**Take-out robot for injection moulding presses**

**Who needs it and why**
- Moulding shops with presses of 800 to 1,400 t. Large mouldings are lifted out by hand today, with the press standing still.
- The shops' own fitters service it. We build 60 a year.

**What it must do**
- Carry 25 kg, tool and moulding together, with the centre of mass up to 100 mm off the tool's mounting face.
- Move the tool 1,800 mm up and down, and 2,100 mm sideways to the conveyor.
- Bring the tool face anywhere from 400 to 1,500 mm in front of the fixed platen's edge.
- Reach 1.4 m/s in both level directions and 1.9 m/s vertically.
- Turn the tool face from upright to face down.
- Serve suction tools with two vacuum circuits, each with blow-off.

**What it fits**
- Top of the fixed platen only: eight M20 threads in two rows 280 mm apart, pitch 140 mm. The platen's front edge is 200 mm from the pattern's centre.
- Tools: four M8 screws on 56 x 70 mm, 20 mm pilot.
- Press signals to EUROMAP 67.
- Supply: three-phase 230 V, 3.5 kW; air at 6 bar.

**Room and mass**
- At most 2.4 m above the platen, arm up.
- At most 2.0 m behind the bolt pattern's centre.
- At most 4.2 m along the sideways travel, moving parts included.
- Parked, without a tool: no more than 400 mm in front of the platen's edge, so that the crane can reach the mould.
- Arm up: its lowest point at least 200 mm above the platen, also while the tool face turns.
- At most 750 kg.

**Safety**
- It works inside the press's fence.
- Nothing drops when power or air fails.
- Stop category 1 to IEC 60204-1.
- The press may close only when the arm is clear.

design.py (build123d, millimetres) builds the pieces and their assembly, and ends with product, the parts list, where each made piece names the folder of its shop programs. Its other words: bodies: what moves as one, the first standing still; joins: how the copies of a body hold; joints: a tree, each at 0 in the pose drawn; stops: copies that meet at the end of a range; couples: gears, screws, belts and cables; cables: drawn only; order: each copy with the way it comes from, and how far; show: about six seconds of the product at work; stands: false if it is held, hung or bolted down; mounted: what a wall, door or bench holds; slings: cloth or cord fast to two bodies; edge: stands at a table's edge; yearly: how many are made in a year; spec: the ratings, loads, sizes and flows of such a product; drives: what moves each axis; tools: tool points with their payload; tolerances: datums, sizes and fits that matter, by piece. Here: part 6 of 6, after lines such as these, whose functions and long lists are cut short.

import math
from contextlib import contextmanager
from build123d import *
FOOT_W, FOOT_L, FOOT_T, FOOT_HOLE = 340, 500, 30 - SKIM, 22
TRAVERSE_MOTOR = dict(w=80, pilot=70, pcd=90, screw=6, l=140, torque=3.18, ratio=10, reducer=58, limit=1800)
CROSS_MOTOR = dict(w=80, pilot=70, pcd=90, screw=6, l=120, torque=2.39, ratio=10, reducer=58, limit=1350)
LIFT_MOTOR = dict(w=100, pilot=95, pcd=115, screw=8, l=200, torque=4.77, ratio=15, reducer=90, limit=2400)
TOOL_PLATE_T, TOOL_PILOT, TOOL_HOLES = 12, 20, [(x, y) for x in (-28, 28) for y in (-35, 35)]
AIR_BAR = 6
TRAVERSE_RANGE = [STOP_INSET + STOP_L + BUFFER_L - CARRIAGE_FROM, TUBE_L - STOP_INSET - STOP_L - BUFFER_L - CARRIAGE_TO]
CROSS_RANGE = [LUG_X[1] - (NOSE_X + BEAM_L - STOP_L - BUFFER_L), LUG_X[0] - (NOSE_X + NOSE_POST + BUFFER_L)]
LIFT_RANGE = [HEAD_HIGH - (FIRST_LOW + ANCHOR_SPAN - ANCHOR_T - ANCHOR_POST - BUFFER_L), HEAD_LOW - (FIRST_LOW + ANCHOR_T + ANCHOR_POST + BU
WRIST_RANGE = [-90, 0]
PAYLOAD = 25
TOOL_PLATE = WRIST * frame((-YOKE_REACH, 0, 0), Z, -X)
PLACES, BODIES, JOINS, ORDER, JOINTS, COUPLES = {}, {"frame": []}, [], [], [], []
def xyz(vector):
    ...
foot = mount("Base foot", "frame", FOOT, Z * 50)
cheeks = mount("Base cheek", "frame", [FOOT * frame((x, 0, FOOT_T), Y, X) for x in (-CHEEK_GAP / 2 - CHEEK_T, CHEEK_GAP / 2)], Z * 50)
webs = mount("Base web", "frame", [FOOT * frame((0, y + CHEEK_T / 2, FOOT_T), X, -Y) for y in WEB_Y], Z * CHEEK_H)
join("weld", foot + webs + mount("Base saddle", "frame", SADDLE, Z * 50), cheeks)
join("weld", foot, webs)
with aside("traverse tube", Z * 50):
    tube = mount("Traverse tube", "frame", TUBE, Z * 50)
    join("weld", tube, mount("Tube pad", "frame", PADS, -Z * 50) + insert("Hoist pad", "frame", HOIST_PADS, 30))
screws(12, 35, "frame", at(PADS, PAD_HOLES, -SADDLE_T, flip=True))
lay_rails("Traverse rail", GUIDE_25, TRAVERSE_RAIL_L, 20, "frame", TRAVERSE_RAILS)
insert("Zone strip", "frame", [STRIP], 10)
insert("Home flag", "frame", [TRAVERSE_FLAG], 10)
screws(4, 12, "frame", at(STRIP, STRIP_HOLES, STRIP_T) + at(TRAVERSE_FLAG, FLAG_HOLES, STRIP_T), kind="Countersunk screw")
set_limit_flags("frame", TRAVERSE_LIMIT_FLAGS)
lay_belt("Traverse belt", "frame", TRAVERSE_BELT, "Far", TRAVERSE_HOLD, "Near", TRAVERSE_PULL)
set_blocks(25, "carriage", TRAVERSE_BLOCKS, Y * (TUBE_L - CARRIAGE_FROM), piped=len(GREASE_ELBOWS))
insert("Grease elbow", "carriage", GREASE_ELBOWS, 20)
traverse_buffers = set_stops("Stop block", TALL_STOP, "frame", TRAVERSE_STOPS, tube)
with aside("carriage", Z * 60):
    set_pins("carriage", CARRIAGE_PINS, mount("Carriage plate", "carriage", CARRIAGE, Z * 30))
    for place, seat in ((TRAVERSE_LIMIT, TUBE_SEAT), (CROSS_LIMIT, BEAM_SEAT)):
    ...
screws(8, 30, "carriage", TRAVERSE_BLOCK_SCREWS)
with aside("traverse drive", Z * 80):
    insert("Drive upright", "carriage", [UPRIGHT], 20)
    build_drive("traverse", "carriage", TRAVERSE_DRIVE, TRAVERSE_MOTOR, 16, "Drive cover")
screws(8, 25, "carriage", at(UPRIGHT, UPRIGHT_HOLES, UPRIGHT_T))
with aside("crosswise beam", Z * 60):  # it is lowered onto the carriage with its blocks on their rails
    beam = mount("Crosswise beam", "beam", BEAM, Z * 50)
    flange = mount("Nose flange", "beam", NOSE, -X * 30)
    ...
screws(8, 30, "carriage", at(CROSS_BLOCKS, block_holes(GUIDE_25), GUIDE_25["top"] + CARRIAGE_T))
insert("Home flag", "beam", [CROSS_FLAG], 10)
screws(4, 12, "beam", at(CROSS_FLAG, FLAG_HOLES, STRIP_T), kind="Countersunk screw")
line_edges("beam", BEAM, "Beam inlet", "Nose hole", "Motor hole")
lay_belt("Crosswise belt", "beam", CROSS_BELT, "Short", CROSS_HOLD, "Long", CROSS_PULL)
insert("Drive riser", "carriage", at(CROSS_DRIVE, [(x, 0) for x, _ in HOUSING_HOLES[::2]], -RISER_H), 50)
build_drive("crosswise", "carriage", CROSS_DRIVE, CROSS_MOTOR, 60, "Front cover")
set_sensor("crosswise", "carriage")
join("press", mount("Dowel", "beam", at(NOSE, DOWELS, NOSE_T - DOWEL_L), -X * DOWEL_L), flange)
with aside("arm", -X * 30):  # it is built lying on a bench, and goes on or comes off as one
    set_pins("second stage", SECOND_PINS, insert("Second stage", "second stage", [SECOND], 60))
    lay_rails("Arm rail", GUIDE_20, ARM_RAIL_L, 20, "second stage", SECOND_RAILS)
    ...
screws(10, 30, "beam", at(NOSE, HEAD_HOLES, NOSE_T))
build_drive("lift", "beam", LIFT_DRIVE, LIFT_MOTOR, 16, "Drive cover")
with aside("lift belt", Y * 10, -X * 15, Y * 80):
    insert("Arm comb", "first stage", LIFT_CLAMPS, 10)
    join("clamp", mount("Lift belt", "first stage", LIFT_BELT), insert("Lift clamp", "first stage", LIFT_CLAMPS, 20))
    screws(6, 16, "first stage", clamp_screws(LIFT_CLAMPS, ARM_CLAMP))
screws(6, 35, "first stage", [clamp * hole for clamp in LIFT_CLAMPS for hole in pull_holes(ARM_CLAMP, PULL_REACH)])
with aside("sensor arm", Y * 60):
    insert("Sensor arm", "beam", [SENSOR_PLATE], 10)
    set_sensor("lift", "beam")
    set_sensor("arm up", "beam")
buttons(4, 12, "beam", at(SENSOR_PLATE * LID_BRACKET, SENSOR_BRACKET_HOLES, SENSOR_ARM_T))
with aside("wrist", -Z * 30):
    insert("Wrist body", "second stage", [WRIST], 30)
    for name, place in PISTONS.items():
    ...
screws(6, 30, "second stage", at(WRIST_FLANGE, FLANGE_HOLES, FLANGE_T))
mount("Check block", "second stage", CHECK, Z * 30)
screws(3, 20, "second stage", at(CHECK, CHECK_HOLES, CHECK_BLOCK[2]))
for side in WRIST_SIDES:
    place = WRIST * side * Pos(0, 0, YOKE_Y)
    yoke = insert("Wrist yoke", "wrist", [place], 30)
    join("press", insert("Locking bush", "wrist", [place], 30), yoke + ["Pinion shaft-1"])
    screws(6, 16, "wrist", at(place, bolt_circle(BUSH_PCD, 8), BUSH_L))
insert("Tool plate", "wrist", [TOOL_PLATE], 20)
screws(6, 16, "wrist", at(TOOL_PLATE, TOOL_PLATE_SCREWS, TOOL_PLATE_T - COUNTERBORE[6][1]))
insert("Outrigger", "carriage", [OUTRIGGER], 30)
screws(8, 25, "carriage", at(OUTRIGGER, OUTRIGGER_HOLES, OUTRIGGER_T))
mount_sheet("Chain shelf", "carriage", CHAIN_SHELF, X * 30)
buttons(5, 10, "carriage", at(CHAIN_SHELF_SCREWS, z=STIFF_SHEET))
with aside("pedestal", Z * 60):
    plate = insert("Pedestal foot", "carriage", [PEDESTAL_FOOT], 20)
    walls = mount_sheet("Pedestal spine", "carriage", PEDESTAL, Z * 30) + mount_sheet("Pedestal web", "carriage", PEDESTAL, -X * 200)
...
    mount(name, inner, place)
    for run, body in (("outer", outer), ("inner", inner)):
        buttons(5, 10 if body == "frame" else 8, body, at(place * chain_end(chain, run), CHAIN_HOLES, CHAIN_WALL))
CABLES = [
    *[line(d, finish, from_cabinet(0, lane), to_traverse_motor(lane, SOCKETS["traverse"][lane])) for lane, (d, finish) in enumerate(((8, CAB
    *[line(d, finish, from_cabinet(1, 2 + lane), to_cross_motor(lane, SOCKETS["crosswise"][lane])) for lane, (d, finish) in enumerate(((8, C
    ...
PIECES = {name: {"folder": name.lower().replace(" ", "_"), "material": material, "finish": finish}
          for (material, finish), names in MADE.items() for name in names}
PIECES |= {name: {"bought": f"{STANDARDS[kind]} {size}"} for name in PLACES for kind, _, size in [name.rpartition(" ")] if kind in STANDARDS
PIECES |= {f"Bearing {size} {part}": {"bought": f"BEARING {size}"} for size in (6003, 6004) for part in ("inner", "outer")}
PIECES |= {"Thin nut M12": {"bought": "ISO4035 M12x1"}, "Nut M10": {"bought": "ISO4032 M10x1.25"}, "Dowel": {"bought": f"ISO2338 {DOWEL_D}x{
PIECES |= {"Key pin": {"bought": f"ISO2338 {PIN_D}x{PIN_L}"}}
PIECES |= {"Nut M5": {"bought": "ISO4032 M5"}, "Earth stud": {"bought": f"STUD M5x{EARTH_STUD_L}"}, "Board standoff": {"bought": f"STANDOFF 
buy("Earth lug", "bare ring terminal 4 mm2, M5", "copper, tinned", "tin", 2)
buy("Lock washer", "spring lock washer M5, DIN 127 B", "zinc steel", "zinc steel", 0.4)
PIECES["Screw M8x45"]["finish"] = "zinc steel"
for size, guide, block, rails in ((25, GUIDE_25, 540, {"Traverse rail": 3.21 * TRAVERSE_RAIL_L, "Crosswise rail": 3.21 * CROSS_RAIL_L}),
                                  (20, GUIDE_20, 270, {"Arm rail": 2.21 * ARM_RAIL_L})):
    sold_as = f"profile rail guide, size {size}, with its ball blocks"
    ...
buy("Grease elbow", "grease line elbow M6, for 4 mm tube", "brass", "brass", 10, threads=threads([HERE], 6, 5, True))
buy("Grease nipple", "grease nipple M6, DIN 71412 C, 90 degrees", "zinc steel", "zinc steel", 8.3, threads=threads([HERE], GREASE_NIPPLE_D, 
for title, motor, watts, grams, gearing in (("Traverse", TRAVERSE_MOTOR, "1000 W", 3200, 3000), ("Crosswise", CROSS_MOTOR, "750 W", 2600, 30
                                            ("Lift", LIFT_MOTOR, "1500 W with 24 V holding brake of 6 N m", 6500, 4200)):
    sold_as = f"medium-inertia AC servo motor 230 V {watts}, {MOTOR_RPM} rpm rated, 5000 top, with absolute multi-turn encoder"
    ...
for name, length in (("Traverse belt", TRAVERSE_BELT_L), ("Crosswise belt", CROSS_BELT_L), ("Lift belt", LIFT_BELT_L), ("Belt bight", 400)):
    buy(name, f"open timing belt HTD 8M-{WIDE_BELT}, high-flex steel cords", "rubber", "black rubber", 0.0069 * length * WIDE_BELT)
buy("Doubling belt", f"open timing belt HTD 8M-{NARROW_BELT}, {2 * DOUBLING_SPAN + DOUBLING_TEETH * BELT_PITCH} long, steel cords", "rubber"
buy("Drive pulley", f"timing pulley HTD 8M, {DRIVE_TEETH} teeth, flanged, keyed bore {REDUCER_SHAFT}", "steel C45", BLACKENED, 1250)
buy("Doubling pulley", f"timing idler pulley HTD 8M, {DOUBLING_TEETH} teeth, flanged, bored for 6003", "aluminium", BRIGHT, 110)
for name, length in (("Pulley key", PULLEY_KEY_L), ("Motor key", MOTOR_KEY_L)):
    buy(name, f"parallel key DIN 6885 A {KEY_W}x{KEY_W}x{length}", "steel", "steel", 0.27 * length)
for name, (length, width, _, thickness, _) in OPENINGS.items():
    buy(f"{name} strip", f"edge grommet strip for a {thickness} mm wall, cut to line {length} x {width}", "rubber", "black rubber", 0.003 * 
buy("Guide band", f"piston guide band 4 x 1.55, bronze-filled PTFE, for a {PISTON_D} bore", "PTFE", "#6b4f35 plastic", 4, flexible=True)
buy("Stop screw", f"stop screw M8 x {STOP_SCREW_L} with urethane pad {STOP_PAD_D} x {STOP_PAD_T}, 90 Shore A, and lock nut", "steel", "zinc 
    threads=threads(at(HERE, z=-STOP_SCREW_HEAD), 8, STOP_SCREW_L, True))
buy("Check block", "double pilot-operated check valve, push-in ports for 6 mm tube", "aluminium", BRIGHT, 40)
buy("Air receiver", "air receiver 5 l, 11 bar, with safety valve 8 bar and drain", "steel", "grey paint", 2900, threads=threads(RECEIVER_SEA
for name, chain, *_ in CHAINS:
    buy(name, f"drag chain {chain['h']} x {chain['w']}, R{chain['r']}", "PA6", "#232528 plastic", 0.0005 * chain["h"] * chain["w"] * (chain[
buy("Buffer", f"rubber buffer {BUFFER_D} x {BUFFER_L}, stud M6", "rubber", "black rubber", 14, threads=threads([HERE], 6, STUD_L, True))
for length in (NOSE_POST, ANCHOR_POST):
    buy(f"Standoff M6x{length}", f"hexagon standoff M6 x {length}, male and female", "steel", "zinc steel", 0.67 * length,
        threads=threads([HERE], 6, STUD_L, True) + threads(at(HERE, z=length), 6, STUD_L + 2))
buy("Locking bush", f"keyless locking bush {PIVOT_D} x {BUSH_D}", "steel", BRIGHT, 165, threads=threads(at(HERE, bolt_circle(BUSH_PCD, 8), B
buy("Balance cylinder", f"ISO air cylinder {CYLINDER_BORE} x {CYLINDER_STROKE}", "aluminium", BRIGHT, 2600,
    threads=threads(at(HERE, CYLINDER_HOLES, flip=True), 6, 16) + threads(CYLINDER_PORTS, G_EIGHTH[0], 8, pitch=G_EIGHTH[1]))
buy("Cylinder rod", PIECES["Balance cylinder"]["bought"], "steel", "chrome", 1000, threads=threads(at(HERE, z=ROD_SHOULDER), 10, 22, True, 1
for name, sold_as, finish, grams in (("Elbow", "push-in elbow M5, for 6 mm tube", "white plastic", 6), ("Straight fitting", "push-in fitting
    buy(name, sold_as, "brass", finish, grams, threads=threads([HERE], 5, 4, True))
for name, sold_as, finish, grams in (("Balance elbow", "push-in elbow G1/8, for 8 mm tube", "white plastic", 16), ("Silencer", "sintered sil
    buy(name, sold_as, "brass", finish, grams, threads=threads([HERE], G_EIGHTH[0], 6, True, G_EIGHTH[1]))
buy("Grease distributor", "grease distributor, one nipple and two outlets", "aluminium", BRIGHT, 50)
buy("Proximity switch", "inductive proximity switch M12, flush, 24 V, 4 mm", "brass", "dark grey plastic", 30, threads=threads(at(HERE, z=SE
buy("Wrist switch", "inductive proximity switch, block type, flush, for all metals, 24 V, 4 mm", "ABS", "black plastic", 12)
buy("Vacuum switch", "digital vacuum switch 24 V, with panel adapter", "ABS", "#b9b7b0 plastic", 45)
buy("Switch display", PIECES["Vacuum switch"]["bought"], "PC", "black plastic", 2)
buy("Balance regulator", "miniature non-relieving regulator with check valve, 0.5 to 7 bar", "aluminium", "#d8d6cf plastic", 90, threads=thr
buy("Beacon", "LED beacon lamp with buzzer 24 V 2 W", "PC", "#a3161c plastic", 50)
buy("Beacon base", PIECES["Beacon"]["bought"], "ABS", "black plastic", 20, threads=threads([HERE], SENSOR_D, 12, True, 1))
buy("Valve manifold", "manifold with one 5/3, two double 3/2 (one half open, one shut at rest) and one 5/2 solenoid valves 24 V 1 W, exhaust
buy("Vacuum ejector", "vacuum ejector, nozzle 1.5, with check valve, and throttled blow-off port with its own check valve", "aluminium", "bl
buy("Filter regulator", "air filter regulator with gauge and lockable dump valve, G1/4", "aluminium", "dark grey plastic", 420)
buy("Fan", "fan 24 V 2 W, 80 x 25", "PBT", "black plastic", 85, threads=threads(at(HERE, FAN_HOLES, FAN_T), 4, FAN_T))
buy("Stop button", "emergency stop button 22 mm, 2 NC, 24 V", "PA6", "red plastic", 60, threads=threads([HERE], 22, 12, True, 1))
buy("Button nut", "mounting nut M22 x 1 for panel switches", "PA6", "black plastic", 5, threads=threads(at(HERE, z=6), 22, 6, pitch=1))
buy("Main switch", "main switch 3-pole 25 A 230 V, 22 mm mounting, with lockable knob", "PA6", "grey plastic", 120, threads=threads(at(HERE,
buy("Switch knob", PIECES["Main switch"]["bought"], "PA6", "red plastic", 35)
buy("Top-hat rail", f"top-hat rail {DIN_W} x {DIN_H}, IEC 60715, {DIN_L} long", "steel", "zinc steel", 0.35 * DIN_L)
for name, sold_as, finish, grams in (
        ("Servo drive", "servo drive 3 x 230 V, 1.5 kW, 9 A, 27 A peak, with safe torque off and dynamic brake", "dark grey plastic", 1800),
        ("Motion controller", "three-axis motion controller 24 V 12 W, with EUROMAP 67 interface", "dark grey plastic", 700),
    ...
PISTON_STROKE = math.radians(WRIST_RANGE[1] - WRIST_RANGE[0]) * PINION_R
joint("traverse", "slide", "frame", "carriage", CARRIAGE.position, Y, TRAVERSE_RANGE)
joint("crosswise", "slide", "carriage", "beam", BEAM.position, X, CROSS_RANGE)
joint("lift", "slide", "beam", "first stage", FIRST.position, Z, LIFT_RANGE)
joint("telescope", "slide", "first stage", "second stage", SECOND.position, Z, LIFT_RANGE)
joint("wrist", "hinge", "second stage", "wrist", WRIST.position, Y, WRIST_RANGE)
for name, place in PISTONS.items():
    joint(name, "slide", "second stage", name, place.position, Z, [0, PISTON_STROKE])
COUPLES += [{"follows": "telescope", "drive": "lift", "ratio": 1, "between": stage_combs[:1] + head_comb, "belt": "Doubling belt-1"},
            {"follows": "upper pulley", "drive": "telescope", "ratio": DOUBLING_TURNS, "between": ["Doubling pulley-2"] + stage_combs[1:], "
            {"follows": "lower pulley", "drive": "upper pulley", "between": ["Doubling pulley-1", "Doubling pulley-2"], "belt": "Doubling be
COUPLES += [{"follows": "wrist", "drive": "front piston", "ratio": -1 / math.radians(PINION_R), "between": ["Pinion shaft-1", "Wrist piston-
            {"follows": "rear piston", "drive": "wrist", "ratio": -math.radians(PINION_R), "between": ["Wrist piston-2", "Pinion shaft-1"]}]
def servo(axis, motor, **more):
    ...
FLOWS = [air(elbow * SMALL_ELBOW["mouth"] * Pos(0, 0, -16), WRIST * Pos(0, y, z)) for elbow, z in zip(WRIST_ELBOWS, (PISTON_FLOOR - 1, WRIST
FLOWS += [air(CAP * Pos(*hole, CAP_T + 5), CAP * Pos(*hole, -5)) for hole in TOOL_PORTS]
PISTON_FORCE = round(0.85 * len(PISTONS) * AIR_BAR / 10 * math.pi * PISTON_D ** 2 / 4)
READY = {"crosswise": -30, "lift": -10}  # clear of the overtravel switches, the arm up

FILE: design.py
product = {
    "name": "Three-axis take-out robot",
    "yearly": 60,
    "pieces": PIECES,
    "bodies": BODIES,
    "joins": JOINS,
    "joints": sorted(JOINTS, key=lambda entry: "range" not in entry),
    "stops": [{"joint": name, "at": end, "between": pair} for name, ends, pairs in (
        ("traverse", TRAVERSE_RANGE, [["Carriage plate-1", buffer] for buffer in traverse_buffers[::2]]),
        ("crosswise", CROSS_RANGE, [[tail_buffer, "Stop lug-2"], [nose_buffer, "Stop lug-1"]]),
        ("lift", LIFT_RANGE, [[buffer, "Head plate-1"] for buffer in lift_buffers[::-1]]),
        ("telescope", LIFT_RANGE, [["Stage dog-1", catch_buffer]]),
        ("wrist", WRIST_RANGE, [["Tool plate-1", screw] for screw in stop_screws[::-2]])) for end, pair in zip(ends, pairs)],
    "couples": COUPLES,
    "slings": [[f"{name}-1", outer, inner] for name, _, _, outer, inner in CHAINS],
    # The balance cylinder takes up to 415 N off the lift; it is no drive, and the lift holds the load without it
    "drives": [servo("traverse", TRAVERSE_MOTOR), servo("crosswise", CROSS_MOTOR), servo("lift", LIFT_MOTOR, brake=True),
               {"joint": "front piston", "by": ["Wrist body-1", "Wrist piston-1"], "rated": PISTON_FORCE, "peak": PISTON_FORCE, "speed": 42}],
    "tools": [{"on": "Tool plate-1", "at": xyz((TOOL_PLATE * Pos(0, 0, TOOL_PLATE_T)).position), "payload_kg": PAYLOAD}],
    "cables": CABLES,
    "order": ORDER,
    "tolerances": {"together": [["Nose flange", "Head plate"]]},  # the bare head plate is screwed on and squared, and the dowel holes are reamed through both
    "show": [{"move": {"crosswise": -600, "lift": -850}, "seconds": 1.2},
             {"move": {"crosswise": -800}, "seconds": 0.4},
             {"move": {"crosswise": -600}, "seconds": 0.4},
             {"move": {"lift": READY["lift"]}, "seconds": 1},
             {"move": {"traverse": -1300, "front piston": PISTON_STROKE}, "seconds": 1.2},
             {"move": {"lift": -500}, "seconds": 0.7},
             {"move": {"traverse": 0, "front piston": 0, **READY}, "seconds": 1.4}],
    "stands": False,
    "mounted": foot,  # on top of the press, inside its fence, which is the guard for the open belts and pulleys
    "edge": [-1, 0, FOOT_W / 2 + 30],  # the platen's edge: the arm goes down past it
    "spec": {"grams": 650000,
             "volts": 230, "watts": 3500, "flows": FLOWS,
             "loads": [{"on": "Tool plate-1", "newtons": round(9.81 * PAYLOAD), "way": [0, 0, -1]}, {"in": "Wrist body-1", "bar": AIR_BAR}]},
}
